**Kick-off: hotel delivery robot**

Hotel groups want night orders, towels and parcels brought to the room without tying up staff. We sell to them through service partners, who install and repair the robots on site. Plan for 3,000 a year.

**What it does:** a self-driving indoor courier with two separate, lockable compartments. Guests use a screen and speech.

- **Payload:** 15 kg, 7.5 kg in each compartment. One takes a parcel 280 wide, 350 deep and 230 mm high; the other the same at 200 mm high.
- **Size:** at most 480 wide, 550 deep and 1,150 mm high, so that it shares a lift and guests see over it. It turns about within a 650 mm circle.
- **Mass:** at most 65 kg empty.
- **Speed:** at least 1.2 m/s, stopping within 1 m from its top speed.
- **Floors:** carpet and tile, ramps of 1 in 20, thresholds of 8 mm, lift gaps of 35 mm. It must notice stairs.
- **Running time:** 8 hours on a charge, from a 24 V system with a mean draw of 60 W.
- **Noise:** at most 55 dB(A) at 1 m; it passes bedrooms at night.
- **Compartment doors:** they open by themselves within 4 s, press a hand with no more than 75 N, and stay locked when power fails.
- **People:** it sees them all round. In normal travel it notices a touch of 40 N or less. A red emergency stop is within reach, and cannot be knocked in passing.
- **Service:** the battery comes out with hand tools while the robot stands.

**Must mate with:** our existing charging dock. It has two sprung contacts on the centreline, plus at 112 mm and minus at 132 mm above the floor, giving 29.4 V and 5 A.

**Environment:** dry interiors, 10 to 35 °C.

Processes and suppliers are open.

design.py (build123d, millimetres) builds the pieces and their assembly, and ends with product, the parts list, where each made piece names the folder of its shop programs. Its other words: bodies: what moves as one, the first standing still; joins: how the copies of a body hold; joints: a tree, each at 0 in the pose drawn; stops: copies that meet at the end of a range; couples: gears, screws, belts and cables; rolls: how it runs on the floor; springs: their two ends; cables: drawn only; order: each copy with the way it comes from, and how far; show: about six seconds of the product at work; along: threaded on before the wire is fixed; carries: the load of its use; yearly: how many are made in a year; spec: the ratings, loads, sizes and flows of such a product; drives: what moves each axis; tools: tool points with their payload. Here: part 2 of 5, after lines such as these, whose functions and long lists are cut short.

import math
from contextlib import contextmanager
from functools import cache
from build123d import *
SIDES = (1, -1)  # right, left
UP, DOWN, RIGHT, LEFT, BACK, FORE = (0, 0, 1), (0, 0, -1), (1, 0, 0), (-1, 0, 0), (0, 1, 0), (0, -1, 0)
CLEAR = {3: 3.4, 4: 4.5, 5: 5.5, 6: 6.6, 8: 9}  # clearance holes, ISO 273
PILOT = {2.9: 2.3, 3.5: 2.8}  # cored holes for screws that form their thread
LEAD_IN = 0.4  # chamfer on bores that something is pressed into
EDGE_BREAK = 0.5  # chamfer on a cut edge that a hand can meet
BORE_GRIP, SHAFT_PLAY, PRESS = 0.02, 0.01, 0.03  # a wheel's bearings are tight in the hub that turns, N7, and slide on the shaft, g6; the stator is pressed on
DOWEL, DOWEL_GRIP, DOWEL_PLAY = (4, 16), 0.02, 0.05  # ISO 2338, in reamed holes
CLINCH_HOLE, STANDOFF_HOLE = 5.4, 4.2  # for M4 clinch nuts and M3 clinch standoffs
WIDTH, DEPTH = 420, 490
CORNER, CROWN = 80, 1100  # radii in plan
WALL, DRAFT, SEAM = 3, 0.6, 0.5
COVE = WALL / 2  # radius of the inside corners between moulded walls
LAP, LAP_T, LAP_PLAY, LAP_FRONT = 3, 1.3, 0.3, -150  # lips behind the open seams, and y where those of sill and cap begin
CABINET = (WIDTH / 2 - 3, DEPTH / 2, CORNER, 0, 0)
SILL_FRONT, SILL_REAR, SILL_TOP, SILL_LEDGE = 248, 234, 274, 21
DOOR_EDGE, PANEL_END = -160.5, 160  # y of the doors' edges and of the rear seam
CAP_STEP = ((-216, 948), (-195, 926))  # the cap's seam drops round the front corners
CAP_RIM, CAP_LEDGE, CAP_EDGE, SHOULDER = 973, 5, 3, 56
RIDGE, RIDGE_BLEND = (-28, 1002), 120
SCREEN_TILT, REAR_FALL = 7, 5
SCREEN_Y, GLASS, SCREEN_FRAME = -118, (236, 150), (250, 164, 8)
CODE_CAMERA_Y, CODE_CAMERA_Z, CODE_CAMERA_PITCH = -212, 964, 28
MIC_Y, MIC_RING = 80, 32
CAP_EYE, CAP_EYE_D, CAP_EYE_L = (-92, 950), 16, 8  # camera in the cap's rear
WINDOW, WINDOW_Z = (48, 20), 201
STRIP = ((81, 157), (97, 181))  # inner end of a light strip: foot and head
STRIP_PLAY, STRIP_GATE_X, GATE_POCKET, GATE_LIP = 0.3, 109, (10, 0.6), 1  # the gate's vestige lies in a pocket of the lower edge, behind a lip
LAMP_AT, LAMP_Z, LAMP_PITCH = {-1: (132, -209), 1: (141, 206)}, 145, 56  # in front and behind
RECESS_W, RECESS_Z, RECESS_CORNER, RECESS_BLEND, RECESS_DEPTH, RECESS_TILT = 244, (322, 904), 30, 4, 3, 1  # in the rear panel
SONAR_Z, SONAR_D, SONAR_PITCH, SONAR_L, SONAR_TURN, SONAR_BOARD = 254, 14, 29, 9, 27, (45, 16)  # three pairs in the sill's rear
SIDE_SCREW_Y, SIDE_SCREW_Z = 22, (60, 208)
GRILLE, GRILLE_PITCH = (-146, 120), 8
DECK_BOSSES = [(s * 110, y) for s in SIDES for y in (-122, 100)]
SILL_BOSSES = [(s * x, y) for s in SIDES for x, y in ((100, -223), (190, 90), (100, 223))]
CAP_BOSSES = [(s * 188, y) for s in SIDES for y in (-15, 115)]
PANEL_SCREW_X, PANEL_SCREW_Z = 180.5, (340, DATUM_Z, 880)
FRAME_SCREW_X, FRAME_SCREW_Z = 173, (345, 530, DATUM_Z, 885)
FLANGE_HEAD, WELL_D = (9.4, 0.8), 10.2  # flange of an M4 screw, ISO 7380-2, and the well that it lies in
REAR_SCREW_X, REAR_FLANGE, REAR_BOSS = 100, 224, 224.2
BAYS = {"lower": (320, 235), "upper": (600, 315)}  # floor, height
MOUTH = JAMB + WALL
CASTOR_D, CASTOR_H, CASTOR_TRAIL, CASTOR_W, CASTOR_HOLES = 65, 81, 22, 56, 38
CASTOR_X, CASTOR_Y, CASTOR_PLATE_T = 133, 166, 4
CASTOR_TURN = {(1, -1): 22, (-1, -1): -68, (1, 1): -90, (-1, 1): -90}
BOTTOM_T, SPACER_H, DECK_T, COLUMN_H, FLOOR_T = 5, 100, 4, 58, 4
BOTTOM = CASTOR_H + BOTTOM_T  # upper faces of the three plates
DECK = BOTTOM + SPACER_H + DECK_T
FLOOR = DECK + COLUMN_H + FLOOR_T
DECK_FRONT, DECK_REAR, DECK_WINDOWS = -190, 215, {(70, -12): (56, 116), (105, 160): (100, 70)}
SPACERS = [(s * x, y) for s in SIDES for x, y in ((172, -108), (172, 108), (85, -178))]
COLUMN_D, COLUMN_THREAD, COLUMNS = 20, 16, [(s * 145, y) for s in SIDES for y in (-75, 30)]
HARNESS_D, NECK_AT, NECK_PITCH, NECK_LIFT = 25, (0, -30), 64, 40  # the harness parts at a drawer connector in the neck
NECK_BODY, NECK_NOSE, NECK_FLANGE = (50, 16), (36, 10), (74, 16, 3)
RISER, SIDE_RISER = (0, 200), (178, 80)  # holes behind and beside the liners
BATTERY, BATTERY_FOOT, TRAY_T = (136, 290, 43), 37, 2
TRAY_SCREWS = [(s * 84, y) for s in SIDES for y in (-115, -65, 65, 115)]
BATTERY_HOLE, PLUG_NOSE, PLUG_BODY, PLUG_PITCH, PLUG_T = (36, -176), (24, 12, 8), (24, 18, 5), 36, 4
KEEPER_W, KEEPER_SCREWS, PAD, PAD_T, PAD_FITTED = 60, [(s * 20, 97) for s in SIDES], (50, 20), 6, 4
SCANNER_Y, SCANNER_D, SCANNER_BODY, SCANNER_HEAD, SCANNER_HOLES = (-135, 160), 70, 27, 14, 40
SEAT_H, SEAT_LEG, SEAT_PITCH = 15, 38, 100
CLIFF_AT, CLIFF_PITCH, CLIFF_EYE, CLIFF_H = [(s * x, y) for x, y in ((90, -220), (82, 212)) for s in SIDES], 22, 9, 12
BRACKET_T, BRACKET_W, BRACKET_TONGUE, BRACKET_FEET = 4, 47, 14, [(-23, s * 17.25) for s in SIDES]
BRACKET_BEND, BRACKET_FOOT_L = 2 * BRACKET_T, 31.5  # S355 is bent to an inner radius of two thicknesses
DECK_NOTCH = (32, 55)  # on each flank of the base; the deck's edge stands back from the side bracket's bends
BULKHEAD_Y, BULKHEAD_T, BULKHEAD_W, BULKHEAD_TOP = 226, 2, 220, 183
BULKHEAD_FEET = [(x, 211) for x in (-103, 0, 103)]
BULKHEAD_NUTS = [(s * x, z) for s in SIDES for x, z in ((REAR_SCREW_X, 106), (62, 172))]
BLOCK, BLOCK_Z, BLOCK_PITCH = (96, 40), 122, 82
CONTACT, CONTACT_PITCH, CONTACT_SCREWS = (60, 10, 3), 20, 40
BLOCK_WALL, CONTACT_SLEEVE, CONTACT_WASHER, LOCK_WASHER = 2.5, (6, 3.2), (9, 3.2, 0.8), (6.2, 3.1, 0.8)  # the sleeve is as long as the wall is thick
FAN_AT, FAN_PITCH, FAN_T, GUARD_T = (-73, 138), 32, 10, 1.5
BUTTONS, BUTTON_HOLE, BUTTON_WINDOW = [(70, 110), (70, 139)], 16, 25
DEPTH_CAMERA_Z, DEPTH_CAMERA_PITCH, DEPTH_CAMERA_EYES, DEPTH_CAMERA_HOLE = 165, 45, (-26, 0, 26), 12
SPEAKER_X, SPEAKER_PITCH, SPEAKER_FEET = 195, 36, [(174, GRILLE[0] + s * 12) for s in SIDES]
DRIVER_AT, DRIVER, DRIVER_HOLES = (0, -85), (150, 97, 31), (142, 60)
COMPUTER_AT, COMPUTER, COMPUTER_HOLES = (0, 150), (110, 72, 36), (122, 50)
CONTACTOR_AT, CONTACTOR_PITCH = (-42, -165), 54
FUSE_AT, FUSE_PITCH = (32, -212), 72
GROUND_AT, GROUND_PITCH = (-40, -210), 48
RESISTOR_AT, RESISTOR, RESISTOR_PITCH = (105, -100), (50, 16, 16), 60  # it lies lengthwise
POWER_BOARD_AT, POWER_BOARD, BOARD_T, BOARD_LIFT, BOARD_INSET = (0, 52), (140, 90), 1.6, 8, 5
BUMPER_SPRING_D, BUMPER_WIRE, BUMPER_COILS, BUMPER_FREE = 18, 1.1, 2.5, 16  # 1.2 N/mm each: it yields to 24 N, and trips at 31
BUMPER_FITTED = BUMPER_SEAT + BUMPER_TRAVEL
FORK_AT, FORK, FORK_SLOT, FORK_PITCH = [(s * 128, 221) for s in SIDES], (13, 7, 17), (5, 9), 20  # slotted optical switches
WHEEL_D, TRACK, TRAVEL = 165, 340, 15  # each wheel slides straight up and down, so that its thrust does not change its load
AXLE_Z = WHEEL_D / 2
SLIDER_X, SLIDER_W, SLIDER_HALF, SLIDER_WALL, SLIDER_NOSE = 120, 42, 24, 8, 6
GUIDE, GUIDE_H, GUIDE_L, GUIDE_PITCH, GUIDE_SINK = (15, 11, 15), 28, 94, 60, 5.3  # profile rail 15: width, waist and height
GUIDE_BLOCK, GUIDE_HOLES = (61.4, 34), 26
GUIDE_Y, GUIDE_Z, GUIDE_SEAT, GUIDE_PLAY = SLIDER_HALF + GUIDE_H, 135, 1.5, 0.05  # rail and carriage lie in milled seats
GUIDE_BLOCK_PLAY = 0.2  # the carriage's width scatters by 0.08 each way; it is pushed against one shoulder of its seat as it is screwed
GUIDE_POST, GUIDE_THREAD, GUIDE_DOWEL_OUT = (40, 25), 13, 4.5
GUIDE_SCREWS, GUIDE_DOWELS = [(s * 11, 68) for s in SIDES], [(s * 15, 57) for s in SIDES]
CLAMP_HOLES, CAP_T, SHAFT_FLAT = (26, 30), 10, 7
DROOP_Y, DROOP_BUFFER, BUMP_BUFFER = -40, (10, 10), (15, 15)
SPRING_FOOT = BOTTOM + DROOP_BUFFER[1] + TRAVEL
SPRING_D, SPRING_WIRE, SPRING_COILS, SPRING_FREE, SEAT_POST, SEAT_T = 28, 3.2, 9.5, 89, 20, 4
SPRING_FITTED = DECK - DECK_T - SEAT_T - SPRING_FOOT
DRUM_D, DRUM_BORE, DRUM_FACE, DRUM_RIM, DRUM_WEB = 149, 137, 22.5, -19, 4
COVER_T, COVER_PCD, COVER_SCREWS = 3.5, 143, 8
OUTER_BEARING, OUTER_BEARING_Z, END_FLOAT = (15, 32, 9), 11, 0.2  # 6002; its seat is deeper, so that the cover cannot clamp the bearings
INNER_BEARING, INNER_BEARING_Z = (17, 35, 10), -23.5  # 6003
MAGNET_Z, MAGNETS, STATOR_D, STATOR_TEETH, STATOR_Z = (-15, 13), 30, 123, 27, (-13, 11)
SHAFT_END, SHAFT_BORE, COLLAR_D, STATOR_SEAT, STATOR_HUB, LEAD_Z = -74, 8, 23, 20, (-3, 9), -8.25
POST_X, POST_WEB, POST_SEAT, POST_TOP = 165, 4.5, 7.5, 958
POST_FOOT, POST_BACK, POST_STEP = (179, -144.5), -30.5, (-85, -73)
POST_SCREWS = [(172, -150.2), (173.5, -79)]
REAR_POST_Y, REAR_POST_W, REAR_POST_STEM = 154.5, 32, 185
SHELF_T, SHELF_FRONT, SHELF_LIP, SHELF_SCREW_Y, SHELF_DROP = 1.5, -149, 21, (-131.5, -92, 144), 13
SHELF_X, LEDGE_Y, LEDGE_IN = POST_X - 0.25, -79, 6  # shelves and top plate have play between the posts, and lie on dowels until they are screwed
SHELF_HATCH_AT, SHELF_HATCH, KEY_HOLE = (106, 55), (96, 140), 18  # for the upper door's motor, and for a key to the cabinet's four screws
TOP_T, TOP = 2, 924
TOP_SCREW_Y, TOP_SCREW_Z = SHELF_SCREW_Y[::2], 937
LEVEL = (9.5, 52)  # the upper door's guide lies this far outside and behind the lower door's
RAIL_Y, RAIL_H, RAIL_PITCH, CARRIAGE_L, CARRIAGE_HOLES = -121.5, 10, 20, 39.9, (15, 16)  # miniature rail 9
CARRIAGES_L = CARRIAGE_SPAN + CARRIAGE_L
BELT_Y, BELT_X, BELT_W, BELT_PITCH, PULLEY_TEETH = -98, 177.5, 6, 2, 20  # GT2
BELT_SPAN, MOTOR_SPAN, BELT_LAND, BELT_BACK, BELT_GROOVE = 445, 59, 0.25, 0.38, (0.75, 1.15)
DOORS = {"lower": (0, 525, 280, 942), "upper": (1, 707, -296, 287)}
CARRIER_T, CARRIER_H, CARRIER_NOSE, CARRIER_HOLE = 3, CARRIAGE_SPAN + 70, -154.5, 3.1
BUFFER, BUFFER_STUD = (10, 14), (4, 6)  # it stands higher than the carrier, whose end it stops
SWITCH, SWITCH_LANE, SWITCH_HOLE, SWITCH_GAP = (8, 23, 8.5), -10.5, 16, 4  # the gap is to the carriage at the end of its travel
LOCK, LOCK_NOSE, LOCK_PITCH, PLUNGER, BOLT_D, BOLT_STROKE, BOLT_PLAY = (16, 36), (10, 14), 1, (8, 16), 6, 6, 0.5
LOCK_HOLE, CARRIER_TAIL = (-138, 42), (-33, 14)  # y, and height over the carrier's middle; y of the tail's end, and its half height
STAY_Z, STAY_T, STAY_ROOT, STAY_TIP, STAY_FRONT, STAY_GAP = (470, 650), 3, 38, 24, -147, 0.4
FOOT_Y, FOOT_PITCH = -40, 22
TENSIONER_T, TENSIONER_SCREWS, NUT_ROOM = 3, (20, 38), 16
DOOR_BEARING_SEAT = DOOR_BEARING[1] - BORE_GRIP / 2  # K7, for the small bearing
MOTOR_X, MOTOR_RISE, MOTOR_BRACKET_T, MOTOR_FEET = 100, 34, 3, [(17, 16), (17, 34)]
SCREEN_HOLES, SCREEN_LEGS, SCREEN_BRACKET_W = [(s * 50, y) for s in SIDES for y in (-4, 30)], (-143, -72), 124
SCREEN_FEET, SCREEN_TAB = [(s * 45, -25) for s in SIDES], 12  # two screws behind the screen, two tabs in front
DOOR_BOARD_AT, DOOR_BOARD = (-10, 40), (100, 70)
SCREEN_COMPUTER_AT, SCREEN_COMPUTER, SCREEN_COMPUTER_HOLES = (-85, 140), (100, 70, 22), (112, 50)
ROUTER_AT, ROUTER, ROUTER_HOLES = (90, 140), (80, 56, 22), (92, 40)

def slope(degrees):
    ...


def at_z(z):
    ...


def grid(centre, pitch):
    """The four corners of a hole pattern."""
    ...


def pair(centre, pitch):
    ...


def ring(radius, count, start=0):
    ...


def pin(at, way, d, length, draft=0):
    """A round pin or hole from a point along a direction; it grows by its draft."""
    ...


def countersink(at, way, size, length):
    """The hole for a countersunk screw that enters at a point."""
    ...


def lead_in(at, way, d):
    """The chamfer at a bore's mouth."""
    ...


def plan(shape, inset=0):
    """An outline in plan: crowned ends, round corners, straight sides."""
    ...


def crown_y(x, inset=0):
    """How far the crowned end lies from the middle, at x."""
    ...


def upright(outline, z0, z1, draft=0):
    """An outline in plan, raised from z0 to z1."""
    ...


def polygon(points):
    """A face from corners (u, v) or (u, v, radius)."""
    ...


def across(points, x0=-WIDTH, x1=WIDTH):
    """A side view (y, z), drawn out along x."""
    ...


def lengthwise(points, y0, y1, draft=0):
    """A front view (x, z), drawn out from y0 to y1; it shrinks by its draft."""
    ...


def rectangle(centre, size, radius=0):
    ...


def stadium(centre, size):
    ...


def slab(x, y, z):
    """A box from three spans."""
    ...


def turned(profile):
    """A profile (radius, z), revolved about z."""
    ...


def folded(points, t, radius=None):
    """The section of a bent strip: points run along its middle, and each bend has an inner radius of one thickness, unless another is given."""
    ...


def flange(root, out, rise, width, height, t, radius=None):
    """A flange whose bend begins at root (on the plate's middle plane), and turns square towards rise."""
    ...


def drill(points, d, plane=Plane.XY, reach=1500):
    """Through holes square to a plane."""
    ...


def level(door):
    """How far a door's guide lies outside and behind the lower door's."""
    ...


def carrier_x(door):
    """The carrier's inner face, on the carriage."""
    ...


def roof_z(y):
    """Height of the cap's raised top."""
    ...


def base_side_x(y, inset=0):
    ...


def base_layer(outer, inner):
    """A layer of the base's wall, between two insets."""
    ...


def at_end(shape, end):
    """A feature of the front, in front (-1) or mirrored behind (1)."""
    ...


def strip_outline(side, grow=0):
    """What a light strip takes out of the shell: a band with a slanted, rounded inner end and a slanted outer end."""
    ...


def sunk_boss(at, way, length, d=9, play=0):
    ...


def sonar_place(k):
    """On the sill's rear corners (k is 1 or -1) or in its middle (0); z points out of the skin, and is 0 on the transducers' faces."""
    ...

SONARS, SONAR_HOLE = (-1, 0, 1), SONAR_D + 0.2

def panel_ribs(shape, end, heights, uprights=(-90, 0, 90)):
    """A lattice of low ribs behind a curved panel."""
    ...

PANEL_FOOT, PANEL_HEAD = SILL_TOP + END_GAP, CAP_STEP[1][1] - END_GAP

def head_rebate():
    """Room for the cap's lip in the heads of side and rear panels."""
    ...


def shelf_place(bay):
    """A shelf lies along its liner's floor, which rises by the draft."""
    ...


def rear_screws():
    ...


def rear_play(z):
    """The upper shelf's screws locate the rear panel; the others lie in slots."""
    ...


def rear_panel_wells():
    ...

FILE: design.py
def recess(inset=0):
    """The long hollow in the rear panel; its floor follows the crown, and sinks towards its head."""
    (foot, head), grow = RECESS_Z, inset * math.sqrt(2)
    floor = Location((0, DEPTH / 2 - RECESS_DEPTH, foot), (RECESS_TILT, 0, 0)) * Pos(0, -DEPTH / 2, -foot)
    with BuildPart() as hollow:
        add(lengthwise(rectangle((0, (foot + head) / 2), (RECESS_W + 2 * grow, head - foot + 2 * grow), RECESS_CORNER + grow), DEPTH / 2 + 1, REAR_FLANGE - 4, 45))
        add(floor * upright(plan(CABINET, inset), foot - 20, head + 20), mode=Mode.SUBTRACT)
        fillet(hollow.faces().filter_by(GeomType.CYLINDER).sort_by(SortBy.AREA)[-1].edges(), RECESS_BLEND + inset)
    return hollow.part


@cache
def rear_panel_skin(inset=0):
    """The solid that the panel is cut from; inset, the room behind it."""
    with BuildPart() as skin:
        add(upright(plan(CABINET, inset), SILL_REAR, CAP_RIM))
        add(recess(inset), mode=Mode.SUBTRACT)
        fillet(max((wire for face in skin.faces() for wire in face.inner_wires()), key=lambda wire: wire.length).edges(), COVE if inset else RECESS_BLEND)
    return skin.part


@cache
def make_rear_panel():
    foot, head, edge, tail = PANEL_FOOT, PANEL_HEAD, PANEL_END + SEAM, DEPTH / 2 + 1
    lean = (tail - edge) * slope(DRAFT)
    with BuildPart() as panel:
        add(rear_panel_skin())
        add(across([(tail, foot), (edge, foot + lean), (edge, head - lean), (tail, head)]), mode=Mode.INTERSECT)
        room = rear_panel_skin(WALL) - panel_ribs(CABINET, 1, (foot + 5, head - 4), (-50, 50))
        add(room.cut(*[sunk_boss((x, REAR_BOSS, z), BACK, 25, WELL_D, rear_play(z)) for x, z in rear_screws()]), mode=Mode.SUBTRACT)
        add(head_rebate(), mode=Mode.SUBTRACT)
        add(rear_panel_wells(), mode=Mode.SUBTRACT)
    return panel.part


def cap_body(inset):
    """A band with a ledge, and on it a hump whose top rises at the screen's tilt and falls gently behind."""
    foot, far = CAP_STEP[1][1] - 2 - inset, DEPTH / 2 + 10
    lift = inset / math.sin(math.radians(SHOULDER))
    with BuildPart() as hump:
        add(upright(plan(CABINET, CAP_LEDGE + bool(inset)), CAP_RIM - lift, RIDGE[1] + 3, SHOULDER))
        add(across([(-far, foot), (far, foot), (far, roof_z(far) - inset), (RIDGE[0], RIDGE[1] - inset, RIDGE_BLEND), (-far, roof_z(-far) - inset)]), mode=Mode.INTERSECT)
        fillet([e for e in hump.edges() if e.bounding_box().min.Z > CAP_RIM + 1 - lift and not (e.geom_type == GeomType.LINE and abs(e.center().X) < 1)], 12 - inset)
    with BuildPart() as body:
        add(upright(plan(CABINET, inset), foot, CAP_RIM - lift, DRAFT))
        if not inset:
            fillet(body.edges().group_by(Axis.Z)[-1], CAP_EDGE)
        add(hump.part)
    return body.part


def cap_foot():
    """All that lies under the cap's stepped seam."""
    (y0, z0), (y1, z1) = CAP_STEP
    return across([(-DEPTH, z0), (y0, z0), (y1, z1), (DEPTH, z1), (DEPTH, 850), (-DEPTH, 850)])


CAMERA_BOSSES = pair((0, CODE_CAMERA_Y), CODE_CAMERA_PITCH)


@cache
def cap_room():
    with BuildPart() as room:
        add(cap_body(WALL))
        add([pin((x, y, TOP), UP, 5.8, 70, 0.5) for x, y in CAP_BOSSES], mode=Mode.SUBTRACT)
        add([pin((x, y, TOP), UP, PILOT[2.9], 13, -DRAFT) for x, y in CAP_BOSSES])
        add([pin((x, y, CODE_CAMERA_Z), UP, 6, 30, DRAFT) for x, y in CAMERA_BOSSES], mode=Mode.SUBTRACT)
        add([pin((x, y, CODE_CAMERA_Z), UP, PILOT[2.9], 11, -DRAFT) for x, y in CAMERA_BOSSES])
    return room.part


CAP_EYE_PLACE = Location((0, DEPTH / 2 - CROWN, CAP_EYE[1]), (0, 0, -math.degrees(math.asin(CAP_EYE[0] / CROWN)))) * Location((0, CROWN - SEAM, 0), (-90, 0, 0))
CAP_EYE_MOUTH = ((CAP_EYE_PLACE * Pos(0, 0, 1)).position, -Plane(CAP_EYE_PLACE).z_dir)


@cache
def make_top_cap():
    with BuildPart() as cap:
        add(cap_moulding())
        add(pin(*CAP_EYE_MOUTH, CAP_EYE_D + 0.2, CAP_EYE_L), mode=Mode.SUBTRACT)
    return cap.part


@cache
def cap_moulding():
    seam = CAP_STEP[1][1]
    with BuildPart() as cap:
        add(cap_body(0))
        add(cap_foot(), mode=Mode.SUBTRACT)
        add(upright(plan(CABINET, WALL - LAP_T), seam - LAP, seam) & slab((-WIDTH, WIDTH), (LAP_FRONT, DEPTH), (seam - LAP, seam)))  # the lip behind the panels' heads
        add(cap_room(), mode=Mode.SUBTRACT)
        add([pin((x, y, TOP), UP, 5.8, 5, 0.5) - pin((x, y, TOP), UP, PILOT[2.9], 6, -DRAFT) for x, y in CAP_BOSSES])
        add(upright(polygon(rectangle((0, SCREEN_Y + 0.2), (GLASS[0] + 1, GLASS[1] + 0.6), 6)), CAP_RIM, RIDGE[1]), mode=Mode.SUBTRACT)
        add(pin((0, CODE_CAMERA_Y, CAP_RIM), UP, 9, 20), mode=Mode.SUBTRACT)
        add([pin((x, MIC_Y + y, CAP_RIM), UP, 2, 40) for x, y in ring(MIC_RING, 6)], mode=Mode.SUBTRACT)
    return cap.part


def gate_pocket(side):
    """In a light strip's lower edge, open to the back."""
    (wide, deep), y = GATE_POCKET, -crown_y(STRIP_GATE_X)
    notch = lengthwise(rectangle((side * STRIP_GATE_X, STRIP[0][1] + STRIP_PLAY), (wide, 2 * deep), 0.4), y + 2 * WALL, y - WALL, DRAFT)
    return notch & base_layer(GATE_LIP, 2 * WALL)


def light_strip(side, end=-1):
    with BuildPart() as lens:
        add(base_layer(0, WALL))
        add(at_end(strip_outline(side, -STRIP_PLAY), end), mode=Mode.INTERSECT)
        add(at_end(gate_pocket(side), end), mode=Mode.SUBTRACT)
    return lens.part


@cache
def make_right_light_strip():
    return light_strip(1)


@cache
def make_left_light_strip():
    return light_strip(-1)


@cache
def make_rear_right_light_strip():
    return light_strip(1, 1)


@cache
def make_rear_left_light_strip():
    return light_strip(-1, 1)


def window_room():
    return lengthwise(stadium((0, WINDOW_Z), (WINDOW[0] - 4, WINDOW[1] - 4)), -DEPTH / 2 + 6, -DEPTH / 2 + 2, 2)


@cache
def make_sensor_window():
    with BuildPart() as window:
        add(base_layer(0, WALL) & lengthwise(stadium((0, WINDOW_Z), (WINDOW[0] - 0.3, WINDOW[1] - 0.3)), -DEPTH / 2 + 4, -DEPTH / 2 - 1, DRAFT))
        add(base_layer(WALL, WALL + 1.4) & lengthwise(stadium((0, WINDOW_Z), (WINDOW[0] + 6, WINDOW[1] + 6)), -DEPTH / 2, -DEPTH / 2 + 8))
        add(window_room(), mode=Mode.SUBTRACT)
    return window.part


# ================================================================ Base frame

def plate(outline, top, t, holes):
    """A flat plate under z = top; holes is a list of (places, diameter)."""
    with BuildSketch() as blank:
        add(outline)
        for spots, d in holes:
            with Locations(spots):
                Circle(d / 2, mode=Mode.SUBTRACT)
    return upright(blank.sketch, top - t, top)


def board_holes(centre, size):
    return grid(centre, (size[0] - 2 * BOARD_INSET, size[1] - 2 * BOARD_INSET))


CASTOR_SCREWS = [p for a, b in CASTOR_TURN for p in grid((a * CASTOR_X, b * CASTOR_Y), (CASTOR_HOLES, CASTOR_HOLES))]
SLIDER_DOWELS, SLIDER_SCREWS = ({s: [(s * SLIDER_X + x, y) for x, y in spots] for s in SIDES} for spots in (GUIDE_DOWELS, GUIDE_SCREWS))
CLIFF_SCREWS = [p for at in CLIFF_AT for p in pair(at, CLIFF_PITCH)]
FORK_SCREWS = [p for at in FORK_AT for p in pair(at, FORK_PITCH)]
RESISTOR_SCREWS = [(RESISTOR_AT[0], RESISTOR_AT[1] + s * RESISTOR_PITCH / 2) for s in SIDES]
UNIT_SCREWS = grid(DRIVER_AT, DRIVER_HOLES) + grid(COMPUTER_AT, COMPUTER_HOLES) + pair(CONTACTOR_AT, CONTACTOR_PITCH) + pair(FUSE_AT, FUSE_PITCH) + pair(GROUND_AT, GROUND_PITCH)


@cache
def make_bottom_plate():
    well_x, well_y, gap_x, gap_y = TRACK / 2 - 27, WHEEL_D / 2 + 8, TRACK / 2 + SHAFT_END - 22, SLIDER_HALF + 6
    with BuildSketch() as outline:
        add(plan(CABINET, 9))
        for s in SIDES:  # room for wheel, slider and motor lead
            half = [(WIDTH, well_y, 0), (well_x, well_y, 8), (well_x, gap_y, 5), (gap_x, gap_y, 8)]
            add(polygon([(s * x, y, r) for x, y, r in half] + [(s * x, -y, r) for x, y, r in half[::-1]]), mode=Mode.SUBTRACT)
        add(polygon(rectangle((0, BULKHEAD_Y + 10), (KEEPER_W + 4, 24), 2)), mode=Mode.SUBTRACT)  # for the battery's keeper
    return plate(outline.sketch, BOTTOM, BOTTOM_T, [
        (SPACERS + SLIDER_SCREWS[1] + SLIDER_SCREWS[-1], CLEAR[6]), (SLIDER_DOWELS[1] + SLIDER_DOWELS[-1], DOWEL[0] + DOWEL_PLAY), ([BATTERY_HOLE], HARNESS_D), (CLIFF_AT, CLIFF_EYE + 1),
        (CASTOR_SCREWS, CLEAR[5]), (TRAY_SCREWS, 5), (UNIT_SCREWS + RESISTOR_SCREWS + BULKHEAD_FEET + SPEAKER_FEET + pair((0, DROOP_Y), 2 * SLIDER_X), 4),
        (board_holes(POWER_BOARD_AT, POWER_BOARD) + CLIFF_SCREWS + FORK_SCREWS, 3)])


def bracket_place(side):
    """A side bracket lies against the shell's drafted wall."""
    return Location((side * base_side_x(SIDE_SCREW_Y, WALL), SIDE_SCREW_Y, 0), (0, 0, 90 - side * (90 + DRAFT)))


def bracket_screws(side):
    return [tuple((bracket_place(side) * Pos(*p)).position)[:2] for p in BRACKET_FEET]


@cache
def make_deck_plate():
    with BuildSketch() as outline:
        add(plan(CABINET, 9))
        add(polygon(rectangle((0, (DECK_FRONT + DECK_REAR) / 2), (WIDTH, DECK_REAR - DECK_FRONT))), mode=Mode.INTERSECT)
        add([polygon(rectangle((s * x, y), size, 15)) for s in SIDES for (x, y), size in DECK_WINDOWS.items()], mode=Mode.SUBTRACT)
        add(polygon(rectangle((0, DECK_FRONT), (2 * SEAT_LEG + 7, 2 * (SCANNER_Y[0] - DECK_FRONT) + SCANNER_D + 6), 10)), mode=Mode.SUBTRACT)  # the front scanner comes out forward
        add([polygon(rectangle((s * WIDTH / 2, SIDE_SCREW_Y), DECK_NOTCH, 3)) for s in SIDES], mode=Mode.SUBTRACT)
    return plate(outline.sketch, DECK, DECK_T, [
        (SPACERS + SLIDER_SCREWS[1] + SLIDER_SCREWS[-1] + pair((0, 0), 2 * SLIDER_X), CLEAR[6]), (COLUMNS, CLEAR[8]), ([NECK_AT], HARNESS_D), (pair(NECK_AT, NECK_PITCH), 3), ([(0, SCANNER_Y[1])], 16),
        (grid((0, SCANNER_Y[1]), (SCANNER_HOLES, SCANNER_HOLES)), CLEAR[3]), (DECK_BOSSES + pair((0, SCANNER_Y[0]), SEAT_PITCH) + bracket_screws(1) + bracket_screws(-1), 4)])


def tapped(d, depth, z, way):
    """A blind tapped hole on the axis, with the tap drill's run-out and point."""
    core = {3: 2.5, 4: 3.3, 5: 4.2, 6: 5, 8: 6.8}[d] / 2
    run = depth + 5 * (d / 2 - core) + 0.5
    return turned([(0, z), (d / 2, z), (d / 2, z + way * depth), (core, z + way * depth), (core, z + way * run), (0, z + way * (run + core * slope(20)))])


def dowel_hole(at, way, depth):
    """A blind hole that is reamed to grip a dowel, with the drill's point."""
    r = (DOWEL[0] - DOWEL_GRIP) / 2
    return Plane(at, z_dir=way).location * turned([(0, 0), (r + LEAD_IN, 0), (r, LEAD_IN), (r, depth + 1), (0, depth + 1 + r * slope(20))])


@cache
def make_column():
    r = COLUMN_D / 2
    with BuildPart() as column:
        add(turned([(0, 0), (r - 0.5, 0), (r, 0.5), (r, COLUMN_H - 0.5), (r - 0.5, COLUMN_H), (0, COLUMN_H)]))
        add([tapped(8, COLUMN_THREAD, 0, 1), tapped(8, COLUMN_THREAD, COLUMN_H, -1)], mode=Mode.SUBTRACT)
    return column.part


@cache
def make_side_bracket():
    """Hangs from the deck by two feet, outside the wheel, and takes both side screws. Its outer face is x = 0."""
    t, (low, high), knee, half, tongue = BRACKET_T, SIDE_SCREW_Z, DECK - BRACKET_BEND, BRACKET_W / 2, BRACKET_TONGUE / 2
    edge = [(tongue, low - 9, 5), (half, knee - 30, 10), (half, knee), (tongue + t, knee), (tongue + t, knee - t, 1.2), (tongue, knee - t, 1.2), (tongue, high + 8, 4)]
    with BuildPart() as bracket:
        add(across(edge + [(-p[0], *p[1:]) for p in edge[::-1]], -t, 0))
        for _, y in BRACKET_FEET:
            add(flange((-t / 2, y, knee), UP, LEFT, half - tongue - t, BRACKET_FOOT_L - t / 2, t, BRACKET_BEND))
        add([pin((x, y, DECK), UP, CLEAR[4], t) for x, y in BRACKET_FEET], mode=Mode.SUBTRACT)
        add([pin((0, 0, z), LEFT, 4, t) for z in SIDE_SCREW_Z], mode=Mode.SUBTRACT)
    return bracket.part


PLUG_AT = (BATTERY_HOLE[0], BATTERY_FOOT + BATTERY[2] / 2)
TRAY_FRONT = -BATTERY[1] / 2 - PLUG_BODY[2]  # the pack stops on the plug's shoulder, clear of the wall and its screws


@cache
def make_battery_tray():
    """A channel that is open behind: the pack slides in as a drawer, on to the plug in the front wall."""
    t, half, floor, end = TRAY_T, BATTERY[0] / 2 + 1 + TRAY_T / 2, BATTERY_FOOT - TRAY_T / 2, BATTERY[1] / 2 - TRAY_T
    top, tip = CASTOR_H - t / 2, abs(TRAY_SCREWS[0][0]) + 9
    with BuildPart() as tray:
        add(lengthwise(folded([(-tip, top), (-half, top), (-half, floor), (half, floor), (half, top), (tip, top)], t), TRAY_FRONT + 2 * t, end))
        add(slab((-WIDTH, WIDTH), (-42, 42), (CASTOR_H - 20, BOTTOM)), mode=Mode.SUBTRACT)  # clear of the motor leads
        add(flange((0, TRAY_FRONT + 2 * t, floor), FORE, UP, BATTERY[0] - 16, BATTERY[2] - 5, t))
        add(lengthwise(rectangle(PLUG_AT, (PLUG_BODY[0] + 1, PLUG_BODY[1] + 1), 2), TRAY_FRONT - 1, TRAY_FRONT + t + 1), mode=Mode.SUBTRACT)
        add(drill(TRAY_SCREWS, CLEAR[5]) + [pin((x, TRAY_FRONT, z), BACK, 3, t) for x, z in pair(PLUG_AT, PLUG_PITCH)], mode=Mode.SUBTRACT)
    return tray.part


KEEPER_FACE, PAD_Z = BATTERY[1] / 2 + PAD_FITTED, BATTERY_FOOT + 27


@cache
def make_battery_keeper():
    """Screwed to the bulkhead from behind; it reaches under the bottom plate and holds the pack on its plug."""
    t = TRAY_T
    rear, under, front = BULKHEAD_Y + BULKHEAD_T + t / 2, CASTOR_H - t / 2, KEEPER_FACE + t / 2
    with BuildPart() as keeper:
        add(across(folded([(rear, KEEPER_SCREWS[0][1] + 4.5), (rear, under), (front, under), (front, PAD_Z - PAD[1] / 2 - 1)], t), -KEEPER_W / 2, KEEPER_W / 2))
        add(drill(KEEPER_SCREWS, CLEAR[4], Plane.XZ), mode=Mode.SUBTRACT)
    return keeper.part


@cache
def make_battery_pad():
    """Sponge that the keeper squeezes by a third against the pack."""
    return upright(polygon(rectangle((0, 0), PAD, 4)), 0, PAD_T)


@cache
def make_scanner_seat():
    """Its feet lie under the deck, on z = 0. With its two screws out, it drops clear of the deck cover and comes out forward."""
    t, leg, tip, top = 2, SEAT_LEG, SEAT_PITCH / 2 + 8, DECK_T + SEAT_H
    with BuildPart() as seat:
        add(lengthwise(folded([(-tip, -t / 2), (-leg, -t / 2), (-leg, top - t / 2), (leg, top - t / 2), (leg, -t / 2), (tip, -t / 2)], t), -28, 28))
        add(drill(grid((0, 0), (SCANNER_HOLES, SCANNER_HOLES)), CLEAR[3]) + drill(pair((0, 0), SEAT_PITCH), CLEAR[4]) + drill([(0, 0)], 16), mode=Mode.SUBTRACT)
    return seat.part


FAN_SCREWS = grid(FAN_AT, (FAN_PITCH, FAN_PITCH))
CONTACT_Z = [BLOCK_Z + s * CONTACT_PITCH / 2 for s in SIDES]
BULKHEAD_BACK = BULKHEAD_Y + BULKHEAD_T
BLOCK_FACE = DEPTH / 2 - CONTACT[2]


@cache
def make_bulkhead():
    t, mid = BULKHEAD_T, BULKHEAD_Y + BULKHEAD_T / 2
    holes = [(BULKHEAD_NUTS + KEEPER_SCREWS, CLINCH_HOLE), (BUTTONS, BUTTON_HOLE + 0.2), ([(0, DEPTH_CAMERA_Z)], 12),
             (FAN_SCREWS + pair((0, DEPTH_CAMERA_Z), DEPTH_CAMERA_PITCH) + pair((0, BLOCK_Z), BLOCK_PITCH), CLEAR[3])]
    with BuildPart() as wall:
        add(across(folded([(mid - 24, BOTTOM + t / 2), (mid, BOTTOM + t / 2), (mid, BULKHEAD_TOP)], t), -BULKHEAD_W / 2, BULKHEAD_W / 2))
        shoulder = [(BULKHEAD_W / 2, LAMP_Z - 27), (BULKHEAD_W / 2 - 13, LAMP_Z - 14), (BULKHEAD_W / 2 - 13, DECK), (BULKHEAD_W / 2, DECK)]  # the rear lamp boards pass here
        add([lengthwise([(s * x, z) for x, z in shoulder], BULKHEAD_Y, BULKHEAD_BACK) for s in SIDES], mode=Mode.SUBTRACT)
        add([hole for spots, d in holes for hole in drill(spots, d, Plane.XZ)] + drill(BULKHEAD_FEET, CLEAR[4]), mode=Mode.SUBTRACT)
        add([upright(polygon(rectangle((x, y - 6), (CLIFF_PITCH + 9, 26), 2)), BOTTOM, BOTTOM + t) for x, y in CLIFF_AT if y > 0], mode=Mode.SUBTRACT)  # notches for the cliff sensors
        grille = [rectangle((FAN_AT[0], FAN_AT[1] + 7 * k), (36 - 3.5 * k * k, 4.5), 1.5) for k in range(-2, 3)]
        add([lengthwise(o, BULKHEAD_Y - 1, BULKHEAD_BACK + 1) for o in (rectangle((0, BLOCK_Z), (58, 32), 4), *grille)], mode=Mode.SUBTRACT)
    return wall.part


@cache
def contact_block_room():
    with BuildPart() as room:
        add(lengthwise(rectangle((0, BLOCK_Z), (BLOCK[0] - 5, BLOCK[1] - 5), 3.5), BULKHEAD_BACK, BLOCK_FACE - BLOCK_WALL, 1))
        fillet(room.edges().group_by(Axis.Y)[-1], BLOCK_WALL / 2)
        add([pin((x, BULKHEAD_BACK, z), BACK, 6, 14, DRAFT) for x, z in pair((0, BLOCK_Z), BLOCK_PITCH)], mode=Mode.SUBTRACT)
        add([pin((x, BULKHEAD_BACK, z), BACK, PILOT[2.9], 11, -DRAFT) for x, z in pair((0, BLOCK_Z), BLOCK_PITCH)])
    return room.part


@cache
def make_contact_block():
    with BuildPart() as block:
        add(lengthwise(rectangle((0, BLOCK_Z), BLOCK, 6), BULKHEAD_BACK, BLOCK_FACE, 1))
        fillet(block.edges().group_by(Axis.Y)[-1], 1.5 * BLOCK_WALL)
        add(contact_block_room(), mode=Mode.SUBTRACT)
        add(drill(grid((0, BLOCK_Z), (CONTACT_SCREWS, CONTACT_PITCH)), CONTACT_SLEEVE[0] + 0.3, Plane.XZ), mode=Mode.SUBTRACT)
    return block.part


@cache
def make_charging_contact():
    with BuildPart() as bar:
        add(upright(polygon(rectangle((0, 0), CONTACT[:2], 3)), 0, CONTACT[2]))
        add([countersink((x, y, CONTACT[2]), DOWN, 3, CONTACT[2]) for x, y in pair((0, 0), CONTACT_SCREWS)], mode=Mode.SUBTRACT)
    return bar.part


@cache
def make_bumper_spring():
    return pin((0, 0, 0), UP, BUMPER_SPRING_D, BUMPER_FITTED) - pin((0, 0, 0), UP, BUMPER_SPRING_D - 2 * BUMPER_WIRE, BUMPER_FITTED)


SPEAKER_SCREWS = grid(GRILLE, (SPEAKER_PITCH, SPEAKER_PITCH))[::3]

@cache
def make_speaker_bracket():
    t, mid = 2, SPEAKER_X + 1
    with BuildPart() as bracket:
        add(lengthwise(folded([(SPEAKER_FEET[0][0] - 7, BOTTOM + t / 2), (mid, BOTTOM + t / 2), (mid, GRILLE[1] + 25)], t), GRILLE[0] - 24, GRILLE[0] + 24))
        add(drill([GRILLE], 36, Plane.YZ) + drill(SPEAKER_SCREWS, CLEAR[3], Plane.YZ) + drill(SPEAKER_FEET, CLEAR[4]), mode=Mode.SUBTRACT)
    return bracket.part


# ================================================================ Suspension and hub wheels

CAP_TOP = AXLE_Z - SHAFT_FLAT
CLAMP_SCREW_AT = grid((0, 0), CLAMP_HOLES)
SLIDER_FOOT, SLIDER_STOCK, SLIDER_THREAD = CAP_TOP + 1, 3.8, 16  # the foot stands off the cap, so that the cap squeezes the shaft; its screws take 5 N m
SLIDER_TOP, SPRING_POCKET = GUIDE_Z + GUIDE_HOLES / 2 + 6, SPRING_D + 1
BLOCK_SCREWS = grid((0, GUIDE_Z), (GUIDE_HOLES, GUIDE_HOLES))


def slider_section():
    """The slider's extrusion, seen along the axle: a block for shaft and spring, a wall for the carriage, and a nose for the droop buffer."""
    foot, back, wall, shoulder, tip = SLIDER_FOOT - SLIDER_STOCK, SLIDER_HALF + GUIDE_SEAT, SLIDER_HALF - SLIDER_WALL, SPRING_FOOT + SLIDER_NOSE, DROOP_Y - 6
    return [(-SLIDER_HALF, foot, 0.5), (back, foot, 0.5), (back, SLIDER_TOP, 0.5), (wall, SLIDER_TOP, 0.5), (wall, shoulder, 0.5), (tip, shoulder, 0.5), (tip, SPRING_FOOT, 0.5), (-SLIDER_HALF, SPRING_FOOT, 0.5)]


@cache
def make_wheel_slider():
    with BuildPart() as slider:
        add(across(slider_section(), -SLIDER_W / 2, SLIDER_W / 2))
        split(bisect_by=at_z(SLIDER_FOOT))
        add(slab([s * (GUIDE_BLOCK[1] + GUIDE_BLOCK_PLAY) / 2 for s in SIDES], (SLIDER_HALF, GUIDE_Y), (0, DECK)), mode=Mode.SUBTRACT)  # the carriage's seat
        add(drill(BLOCK_SCREWS, CLEAR[4], Plane.XZ) + [pin((0, 0, SPRING_FOOT), UP, SPRING_POCKET, SLIDER_NOSE)], mode=Mode.SUBTRACT)
        with BuildSketch(Plane.YZ):  # the hub shaft's seat
            with Locations((0, AXLE_Z - 15)):
                SlotCenterToCenter(30, INNER_BEARING[0], rotation=90)
        extrude(amount=SLIDER_W, both=True, mode=Mode.SUBTRACT)
        add([Pos(x, y) * tapped(6, SLIDER_THREAD, SLIDER_FOOT, 1) for x, y in CLAMP_SCREW_AT], mode=Mode.SUBTRACT)
    return slider.part


@cache
def make_axle_cap():
    return plate(polygon(rectangle((0, 0), (SLIDER_W, 44), 4)), CAP_T, CAP_T, [(CLAMP_SCREW_AT, CLEAR[6])])


GUIDE_FACE, GUIDE_RAIL_Z, GUIDE_RAIL_THREAD = GUIDE_Y - GUIDE_SEAT, [GUIDE_Z + s * GUIDE_PITCH / 2 for s in SIDES], 8


@cache
def make_guide_post():
    """Stands between bottom plate and deck, and carries the rail; two dowels in its foot set the wheel's direction."""
    top = BOTTOM + SPACER_H
    with BuildPart() as post:
        add(slab([s * GUIDE_POST[0] / 2 for s in SIDES], (GUIDE_FACE, GUIDE_FACE + GUIDE_POST[1]), (BOTTOM, top)))
        add(slab([s * (GUIDE[0] + GUIDE_PLAY) / 2 for s in SIDES], (GUIDE_FACE, GUIDE_Y), (BOTTOM, top)), mode=Mode.SUBTRACT)
        add([Plane((0, GUIDE_Y, z), z_dir=BACK).location * tapped(4, GUIDE_RAIL_THREAD, 0, 1) for z in GUIDE_RAIL_Z], mode=Mode.SUBTRACT)
        add([Pos(x, y) * tapped(6, GUIDE_THREAD, z, way) for x, y in GUIDE_SCREWS for z, way in ((BOTTOM, 1), (top, -1))], mode=Mode.SUBTRACT)
        add([dowel_hole((x, y, BOTTOM), UP, DOWEL[1] - GUIDE_DOWEL_OUT) for x, y in GUIDE_DOWELS], mode=Mode.SUBTRACT)
    return post.part


SEAT_L = DECK - DECK_T - (SPRING_FOOT + TRAVEL) - BUMP_BUFFER[1]
SEAT_D, SEAT_THREAD = SPRING_D + 2, 11


@cache
def make_spring_seat():
    """Stands on z = 0 under the deck; its post guides the spring and carries the bump buffer."""
    post = SEAT_POST / 2
    with BuildPart() as seat:
        add(turned([(0, 0), (SEAT_D / 2, 0), (SEAT_D / 2, SEAT_T), (post, SEAT_T), (post, SEAT_L - 1), (post - 1, SEAT_L), (0, SEAT_L)]))
        add([tapped(6, SEAT_THREAD, 0, 1), tapped(4, SEAT_THREAD, SEAT_L, -1)], mode=Mode.SUBTRACT)
    return seat.part


@cache
def make_spring():
    return pin((0, 0, 0), UP, SPRING_D, SPRING_FITTED) - pin((0, 0, 0), UP, SPRING_D - 2 * SPRING_WIRE, SPRING_FITTED)


# A hub wheel's axis is z, outward from the middle of the tread.
DRUM_STOCK, DRUM_DRAFT = 0.6, 1
DRUM_FLOOR, DRUM_SHOULDER = DRUM_FACE - DRUM_WEB, OUTER_BEARING_Z + OUTER_BEARING[2] + END_FLOAT
COVER_HOLES = ring(COVER_PCD / 2, COVER_SCREWS)
JACK_HOLES = ring(COVER_PCD / 2, 2, 180 / COVER_SCREWS)  # two screws in these threads lift the rotor off against its magnets
COVER_FACE = DRUM_RIM - COVER_T
COVER_HUB, COVER_SPIGOT, SPIGOT_PLAY, COVER_THREAD, SEAL_D = 45, 2.5, 0.06, 8, 30


def drum_r(z):
    """The drum's cast outside, on which the tread is moulded."""
    return DRUM_D / 2 - (z - DRUM_RIM) * slope(DRUM_DRAFT)


@cache
def drum_casting():
    bore, seat, rim, hub = DRUM_BORE / 2 - DRUM_STOCK, OUTER_BEARING[1] / 2 - DRUM_STOCK, DRUM_RIM - DRUM_STOCK, OUTER_BEARING[1] / 2 + 4.5
    shoulder, inner = DRUM_SHOULDER, bore - (DRUM_FLOOR - rim) * slope(DRUM_DRAFT)
    with BuildPart() as drum:
        add(turned([(0, DRUM_FACE + 2), (hub - 2, DRUM_FACE + 2, 3), (hub + 3, DRUM_FACE, 3), (drum_r(DRUM_FACE), DRUM_FACE, 3), (drum_r(rim), rim), (bore, rim), (inner, DRUM_FLOOR, 2),
                    (hub + 0.4, DRUM_FLOOR, 1.5), (hub, OUTER_BEARING_Z), (seat, OUTER_BEARING_Z), (seat - 0.4, shoulder - DRUM_STOCK, 0.6), (seat - 2.6, shoulder - DRUM_STOCK), (seat - 2.8, shoulder + 1, 0.6), (0, shoulder + 1)]))
        rib = [(3, DRUM_FLOOR + 1), (3, DRUM_FLOOR), (1.5, DRUM_FLOOR, 1), (1.3, DRUM_FLOOR - 2.5, 0.8)]
        with PolarLocations(0, COVER_SCREWS, 180 / COVER_SCREWS):
            add(across(rib + [(-p[0], *p[1:]) for p in rib[::-1]], hub - 1.5, inner + 1.5))
    return drum.part


@cache
def make_hub_drum():
    with BuildPart() as drum:
        add(drum_casting())
        add(pin((0, 0, DRUM_RIM), DOWN, DRUM_D + 2, 2), mode=Mode.SUBTRACT)
        add(turned([(0, DRUM_RIM), (DRUM_BORE / 2 + 0.4, DRUM_RIM), (DRUM_BORE / 2, DRUM_RIM + 0.4), (DRUM_BORE / 2, MAGNET_Z[1]), (60, MAGNET_Z[1]), (60, 0), (0, 0)]), mode=Mode.SUBTRACT)
        seat = (OUTER_BEARING[1] - BORE_GRIP) / 2
        add(turned([(0, OUTER_BEARING_Z), (seat + 0.5, OUTER_BEARING_Z), (seat, OUTER_BEARING_Z + 0.5), (seat, DRUM_SHOULDER), (0, DRUM_SHOULDER)]), mode=Mode.SUBTRACT)
        add([Pos(x, y) * tapped(3, COVER_THREAD, DRUM_RIM, 1) for x, y in COVER_HOLES], mode=Mode.SUBTRACT)
    return drum.part


def cover_profile(stock):
    """The hub cover as turned, or with stock and draft as cast."""
    seat, top, back, spigot = (INNER_BEARING[1] - BORE_GRIP) / 2 - stock, INNER_BEARING_Z + INNER_BEARING[2], INNER_BEARING_Z - 2.5, (DRUM_BORE - SPIGOT_PLAY) / 2 + stock
    lean, lead, hub, lip = stock * 0.6, 0.5 * (not stock), COVER_HUB / 2, DRUM_RIM + COVER_SPIGOT
    return [(SEAL_D / 2 + 0.1, back), (hub, back), (hub + 3, COVER_FACE), (DRUM_D / 2 - 0.2, COVER_FACE), (DRUM_D / 2, DRUM_RIM), *[(DRUM_D / 2, DRUM_RIM + stock)] * bool(stock), (spigot + lean / 3, DRUM_RIM + stock),
            *[(spigot, lip - lead)] * (not stock), (spigot - lead, lip), (spigot - stock - 3, lip), (spigot - stock - 3.3, DRUM_RIM, 1), (hub + 0.4, DRUM_RIM, 0.8), (hub, top), (seat + lead, top),
            *[(seat, top - lead)] * (not stock), (seat - lean, INNER_BEARING_Z + stock), *[(SEAL_D / 2, INNER_BEARING_Z + stock)] * bool(stock), (SEAL_D / 2, INNER_BEARING_Z)]


@cache
def make_hub_cover():
    with BuildPart() as cover:
        add(turned(cover_profile(0)))
        add(drill(COVER_HOLES, CLEAR[3]) + drill(JACK_HOLES, 3), mode=Mode.SUBTRACT)
    return cover.part


CLAMP_FLAT = [SLIDER_X - TRACK / 2 + s * (SLIDER_W / 2 + 0.1) for s in (-1, 1)]
STATOR_FLAT, LEAD_HOLE = 8.5, SHAFT_BORE
SHAFT_TIP = OUTER_BEARING_Z + OUTER_BEARING[2]
# Each step: its diameter, and where it ends
SHAFT_STEPS = [(INNER_BEARING[0] - SHAFT_PLAY, INNER_BEARING_Z + INNER_BEARING[2]), (COLLAR_D, STATOR_HUB[0]), (STATOR_SEAT + PRESS, OUTER_BEARING_Z), (OUTER_BEARING[0] - SHAFT_PLAY, SHAFT_TIP)]


@cache
def make_hub_shaft():
    (a, za), (b, zb), (c, zc), (d, zd) = [(d / 2, z) for d, z in SHAFT_STEPS]
    with BuildPart() as shaft:
        add(turned([(SHAFT_BORE / 2, SHAFT_END), (a - 0.6, SHAFT_END), (a, SHAFT_END + 0.6), (a, za), (b, za), (b, zb), (c, zb), (c, zc - 0.5), (c - 0.5, zc), (d, zc), (d, zd - 0.6), (d - 0.6, zd),
                    (0, zd), (0, zb - 0.5 + SHAFT_BORE / 2 * slope(20)), (SHAFT_BORE / 2, zb - 0.5)]))
        add(slab((SHAFT_FLAT, 20), (-20, 20), CLAMP_FLAT), mode=Mode.SUBTRACT)  # flat for the axle cap
        add(slab((STATOR_FLAT, 20), (-20, 20), (zb, zc)), mode=Mode.SUBTRACT)  # flat that keys the stator
        add(pin((0, 0, LEAD_Z), RIGHT, LEAD_HOLE, 20), mode=Mode.SUBTRACT)  # the leads come out here
    return shaft.part


@cache
def make_tyre():
    r, edge = WHEEL_D / 2, DRUM_FACE - 3
    return turned([(drum_r(DRUM_RIM), DRUM_RIM), (r - 1.2, DRUM_RIM, 4), (r, DRUM_RIM + 13, 60), (r, edge - 13, 60), (r - 1.2, edge, 4), (drum_r(edge), edge)])


# ================================================================ Cabinet frame and door drives

def motor_at(door):
    """y and z of a door motor's shaft."""
    shaft = DOORS[door][3]
    z = (TOP if shaft > TOP else FLOOR) + MOTOR_RISE
    return BELT_Y + level(door)[1] + math.sqrt(MOTOR_SPAN ** 2 - (z - shaft) ** 2), z


def motor_feet(door):
    return [(MOTOR_X + x, motor_at(door)[0] + y) for x, y in MOTOR_FEET]


def idler_z(door):
    return DOORS[door][3] + math.copysign(BELT_SPAN, DOORS[door][1] - DOORS[door][3])


def tensioner_screws(door):
    return [idler_z(door) + math.copysign(d, -DOORS[door][2]) for d in TENSIONER_SCREWS]


def rail_holes(door):
    """Every third of a rail's holes takes a screw."""
    _, z, travel, _ = DOORS[door]
    last = int((abs(travel) + CARRIAGES_L - 11) // RAIL_PITCH) * RAIL_PITCH / 2
    return [z + travel / 2 + s * (last - 3 * k * RAIL_PITCH) for s in SIDES for k in range(4)]


def travel_ends(door):
    """Where the leading carriage's end face stands at each end of its travel, and the way outward."""
    _, z, travel, _ = DOORS[door]
    way = math.copysign(1, travel)
    return [(z - way * CARRIAGES_L / 2, -way), (z + travel + way * CARRIAGES_L / 2, way)]


def buffer_z(door):
    """The stops that the carriers' ends meet."""
    return [z + way * (CARRIER_H - CARRIAGES_L + BUFFER[0]) / 2 for z, way in travel_ends(door)]


FOOT_X = POST_X + LEVEL[0]  # the post's inner face behind its step
UPPER_LOCK_AT = (carrier_x("upper") + CARRIER_T / 2, CARRIER_TAIL[0] + 1.7 + LOCK_NOSE[1], DOORS["upper"][1] - CARRIER_TAIL[1] - BOLT_PLAY - BOLT_D / 2)
LOWER_LOCK_AT = (-POST_X, LOCK_HOLE[0], DOORS["lower"][1] + LOCK_HOLE[1])


def foot_screws(side):
    """Heights of the screws that hold the stays, and on the right the lock's bracket."""
    return [z + s * FOOT_PITCH / 2 for z in STAY_Z + UPPER_LOCK_AT[2:] * (side > 0) for s in SIDES]


def shelf_screws(bay):
    return [tuple((shelf_place(bay) * Pos(0, y, -SHELF_DROP)).position)[1:] for y in SHELF_SCREW_Y]


TOP_SCREWS = [(y, TOP_SCREW_Z) for y in TOP_SCREW_Y]


def post_sinks(spots):
    """Where the screws of a shelf or the top plate enter the right posts, from outside."""
    return [(POST_X + (POST_SEAT if y < RAIL_Y else POST_WEB), y, z) for y, z in spots]


FRAME_SINKS = post_sinks([spot for bay in BAYS for spot in shelf_screws(bay)] + TOP_SCREWS)


def ledges(y):
    """Heights of the dowels that the shelves and the top plate lie on."""
    return [(shelf_place(bay) * Pos(0, y, -SHELF_LIP - DOWEL[0] / 2)).position.Z for bay in BAYS] + [TOP - TOP_T - DOWEL[0] / 2]


REAR_POST_SCREW = (POST_X + 5, REAR_POST_Y)
POST_END_SCREWS = [(s * x, y) for s in SIDES for x, y in (*POST_SCREWS, REAR_POST_SCREW)]
POST_THREAD = 14


@cache
def make_floor_plate():
    with BuildSketch() as outline:
        add(plan(CABINET, WALL + 1.5))
        add(polygon(rectangle(NECK_AT, (NECK_BODY[0] + 1, NECK_BODY[1] + 1), 2)), mode=Mode.SUBTRACT)
        for k in SONARS:
            add(Location(tuple(sonar_place(k).position)[:2], -k * SONAR_TURN) * polygon(rectangle((0, 0), (SONAR_BOARD[0] + 3, 4 * SONAR_L), 3)), mode=Mode.SUBTRACT)
    with BuildPart() as floor:
        add(plate(outline.sketch, FLOOR, FLOOR_T, [(COLUMNS, CLEAR[8]), (POST_END_SCREWS, CLEAR[5]), (SILL_BOSSES, 3.9), (pair(NECK_AT, NECK_PITCH), 3), (motor_feet("upper"), 4)]))
        chamfer(floor.faces().sort_by(Axis.Z)[0].outer_wire().edges(), EDGE_BREAK)  # fingers reach this edge through the scanner slots
    return floor.part


def post_section():
    """The front post's extrusion: a foot for the frame, and two levels, each with a rail seat and a lane for the belt."""
    web, seat, (dx, dy) = POST_X + POST_WEB, POST_X + POST_SEAT, LEVEL
    corners = [(POST_X, MOUTH), (POST_FOOT[0], MOUTH), POST_FOOT, (web, POST_FOOT[1]), (web, RAIL_Y - 15.5), (seat, RAIL_Y - 15.5), (seat, RAIL_Y + 6), (web, RAIL_Y + 6), (web, POST_STEP[0]),
               (seat + dx, POST_STEP[0]), (seat + dx, RAIL_Y + dy + 6), (web + dx, RAIL_Y + dy + 6), (web + dx, POST_BACK), (POST_X + dx, POST_BACK), (POST_X + dx, POST_STEP[1]), (POST_X, POST_STEP[1])]
    return [(*p, 0.5) for p in corners]


def post_holes(side):
    """Holes that enter a post from outside, drawn on the right: x of the face, y, z, diameter, and depth if blind."""
    web, seat = POST_X + POST_WEB, POST_X + POST_SEAT
    holes = [(FOOT_X + POST_WEB, FOOT_Y, z, 4, 0) for z in foot_screws(side)]
    for door, (blind, _, _, shaft) in DOORS.items():
        dx, dy = level(door)
        holes += [(seat + dx, RAIL_Y + dy, z, 3, 0) for z in rail_holes(door)] + [(seat + dx, RAIL_Y + dy, z, BUFFER_STUD[0], 0) for z in buffer_z(door)]
        holes += [(seat + dx, RAIL_Y + dy + SWITCH_LANE, z + way * (SWITCH_GAP + SWITCH_HOLE), 3, 7 * blind) for z, way in travel_ends(door)]
        holes += [(web + dx, BELT_Y + dy, z, 4, 0) for z in tensioner_screws(door)] + [(web + dx, BELT_Y + dy, shaft, DOOR_BEARING_SEAT, 0), (web + dx, BELT_Y + dy, idler_z(door), NUT_ROOM, 0)]
    return holes


def front_post(side):
    with BuildPart() as post:
        add(upright(polygon(post_section()), FLOOR, POST_TOP))
        add([Location((x, y, z), (0, 90, 0)) * tapped(d, depth, 0, -1) if depth else pin((x, y, z), LEFT, d, POST_SEAT + 0.5) for x, y, z, d, depth in post_holes(side)], mode=Mode.SUBTRACT)
        add([lead_in((x, y, z), LEFT, d) for x, y, z, d, _ in post_holes(side) if d == DOOR_BEARING_SEAT], mode=Mode.SUBTRACT)
        add([countersink(at, LEFT, 4, POST_SEAT) for at in FRAME_SINKS if at[1] < 0], mode=Mode.SUBTRACT)
        add([dowel_hole((POST_X, LEDGE_Y, z), RIGHT, LEDGE_IN) for z in ledges(LEDGE_Y)], mode=Mode.SUBTRACT)
        add([pin((FRAME_SCREW_X, MOUTH, z), BACK, 4, POST_FOOT[1] - MOUTH) for z in FRAME_SCREW_Z], mode=Mode.SUBTRACT)
        add([Pos(x, y) * tapped(5, POST_THREAD, FLOOR, 1) for x, y in POST_SCREWS], mode=Mode.SUBTRACT)
        if side < 0:
            mirror(about=Plane.YZ, mode=Mode.REPLACE)
            add(pin(LOWER_LOCK_AT, LEFT, LOCK_NOSE[0], POST_SEAT), mode=Mode.SUBTRACT)  # tapped for the lower door's lock
    return post.part


@cache
def make_right_post():
    return front_post(1)


@cache
def make_left_post():
    return front_post(-1)


REAR_STEM_T, REAR_POST_TOP = 5, TOP_SCREW_Z + 10


def rear_post_section():
    """A T with a thick root for the end screw; its inner face is x = 0."""
    half = [(0, REAR_POST_W / 2), (POST_WEB, REAR_POST_W / 2), (POST_WEB, 5), (7.5, 5), (10, REAR_STEM_T / 2), (REAR_POST_STEM - POST_X, REAR_STEM_T / 2)]
    return [(x, y, 0.5) for x, y in half] + [(x, -y, 0.5) for x, y in half[::-1]]


def rear_post_sinks():
    """Both arms of the T are drilled, so that one post serves both sides."""
    return [(POST_WEB, s * (REAR_POST_Y - y), z) for s in SIDES for _, y, z in FRAME_SINKS if y > 0]


@cache
def make_rear_post():
    with BuildPart() as post:
        add(upright(polygon(rear_post_section()), FLOOR, REAR_POST_TOP))
        add([countersink(at, LEFT, 4, POST_WEB) for at in rear_post_sinks()], mode=Mode.SUBTRACT)
        add([dowel_hole((0, 0, z), RIGHT, LEDGE_IN) for z in ledges(REAR_POST_Y)], mode=Mode.SUBTRACT)
        add([pin((PANEL_SCREW_X - POST_X, -6, z), BACK, 4, 12) for z in PANEL_SCREW_Z], mode=Mode.SUBTRACT)
        add(Pos(REAR_POST_SCREW[0] - POST_X, 0) * tapped(5, POST_THREAD, FLOOR, 1), mode=Mode.SUBTRACT)
    return post.part


SHELF_REAR, REAR_FLANGE_W = 172, 240


def shelf_outline(t, tail, ears=()):
    """The flat middle of a shelf or the top plate, up to where its flanges begin to bend."""
    half = [(SHELF_X - 2 * t, SHELF_FRONT), *ears, (SHELF_X - 2 * t, SHELF_REAR + 4), (REAR_FLANGE_W / 2 + 4, tail - 2 * t - 6), (REAR_FLANGE_W / 2, tail - 2 * t - 6), (REAR_FLANGE_W / 2, tail - 2 * t)]
    return polygon(half + [(-p[0], *p[1:]) for p in half[::-1]])


@cache
def make_shelf():
    """Its upper face is z = 0."""
    t = SHELF_T
    with BuildPart() as shelf:
        add(plate(shelf_outline(t, REAR_FLANGE), 0, t, [([RISER], HARNESS_D), ([(x, y) for x, y in COLUMNS if y < 0], KEY_HOLE)]))
        for s in SIDES:
            add(upright(polygon(rectangle((s * SHELF_HATCH_AT[0], SHELF_HATCH_AT[1]), SHELF_HATCH, 10)), -t, 0), mode=Mode.SUBTRACT)
            add(flange((s * (SHELF_X - 2 * t), (SHELF_FRONT + SHELF_REAR) / 2, -t / 2), (s, 0, 0), DOWN, SHELF_REAR - SHELF_FRONT, SHELF_LIP - t / 2, t))
        add(flange((0, REAR_FLANGE - 2 * t, -t / 2), BACK, DOWN, REAR_FLANGE_W, SHELF_LIP - t / 2, t))
        add(drill([(y, -SHELF_DROP) for y in SHELF_SCREW_Y], CLINCH_HOLE, Plane.YZ) + drill(pair((0, -SHELF_DROP), 2 * REAR_SCREW_X), CLINCH_HOLE, Plane.XZ), mode=Mode.SUBTRACT)
    return shelf.part


TOP_NUTS = grid(SCREEN_COMPUTER_AT, SCREEN_COMPUTER_HOLES) + grid(ROUTER_AT, ROUTER_HOLES) + motor_feet("lower") + SCREEN_FEET


@cache
def make_top_plate():
    t, edge, tip = TOP_T, SHELF_X - 2 * TOP_T, CAP_BOSSES[0][0] + 8
    ears = [(edge, POST_BACK + 5, 2), (tip, POST_BACK + 5, 6), (tip, REAR_POST_Y - 26, 6), (edge, REAR_POST_Y - 26, 2)]
    holes = [([RISER, SIDE_RISER], HARNESS_D), (CAP_BOSSES, CLEAR[3]), (TOP_NUTS, CLINCH_HOLE), (board_holes(DOOR_BOARD_AT, DOOR_BOARD), STANDOFF_HOLE)]
    with BuildPart() as top:
        add(plate(shelf_outline(t, REAR_BOSS, ears), TOP, t, holes))
        add([upright(polygon(rectangle((x, SCREEN_LEGS[0]), (SCREEN_TAB + 0.6, t + 0.6))), TOP - t, TOP) for x, _ in SCREEN_FEET], mode=Mode.SUBTRACT)
        for s in SIDES:
            for y0, y1 in ((SHELF_FRONT, SHELF_FRONT + 28), (TOP_SCREW_Y[1] - 9, SHELF_REAR)):
                add(flange((s * edge, (y0 + y1) / 2, TOP - t / 2), (s, 0, 0), UP, y1 - y0, SHELF_LIP, t))
        add(flange((0, REAR_BOSS - 2 * t, TOP - t / 2), BACK, DOWN, REAR_FLANGE_W, SHELF_LIP - t / 2, t))
        add(drill(TOP_SCREWS, CLINCH_HOLE, Plane.YZ) + drill(pair((0, TOP - SHELF_DROP), 2 * REAR_SCREW_X), CLINCH_HOLE, Plane.XZ), mode=Mode.SUBTRACT)
        add(drill(pair((0, TOP - SHELF_DROP), DEPTH_CAMERA_PITCH), CLEAR[3], Plane.XZ), mode=Mode.SUBTRACT)
    return top.part


SCREEN_PLACE = Location((0, SCREEN_Y, roof_z(SCREEN_Y)), (SCREEN_TILT, 0, 0))  # on the cap's sloping top
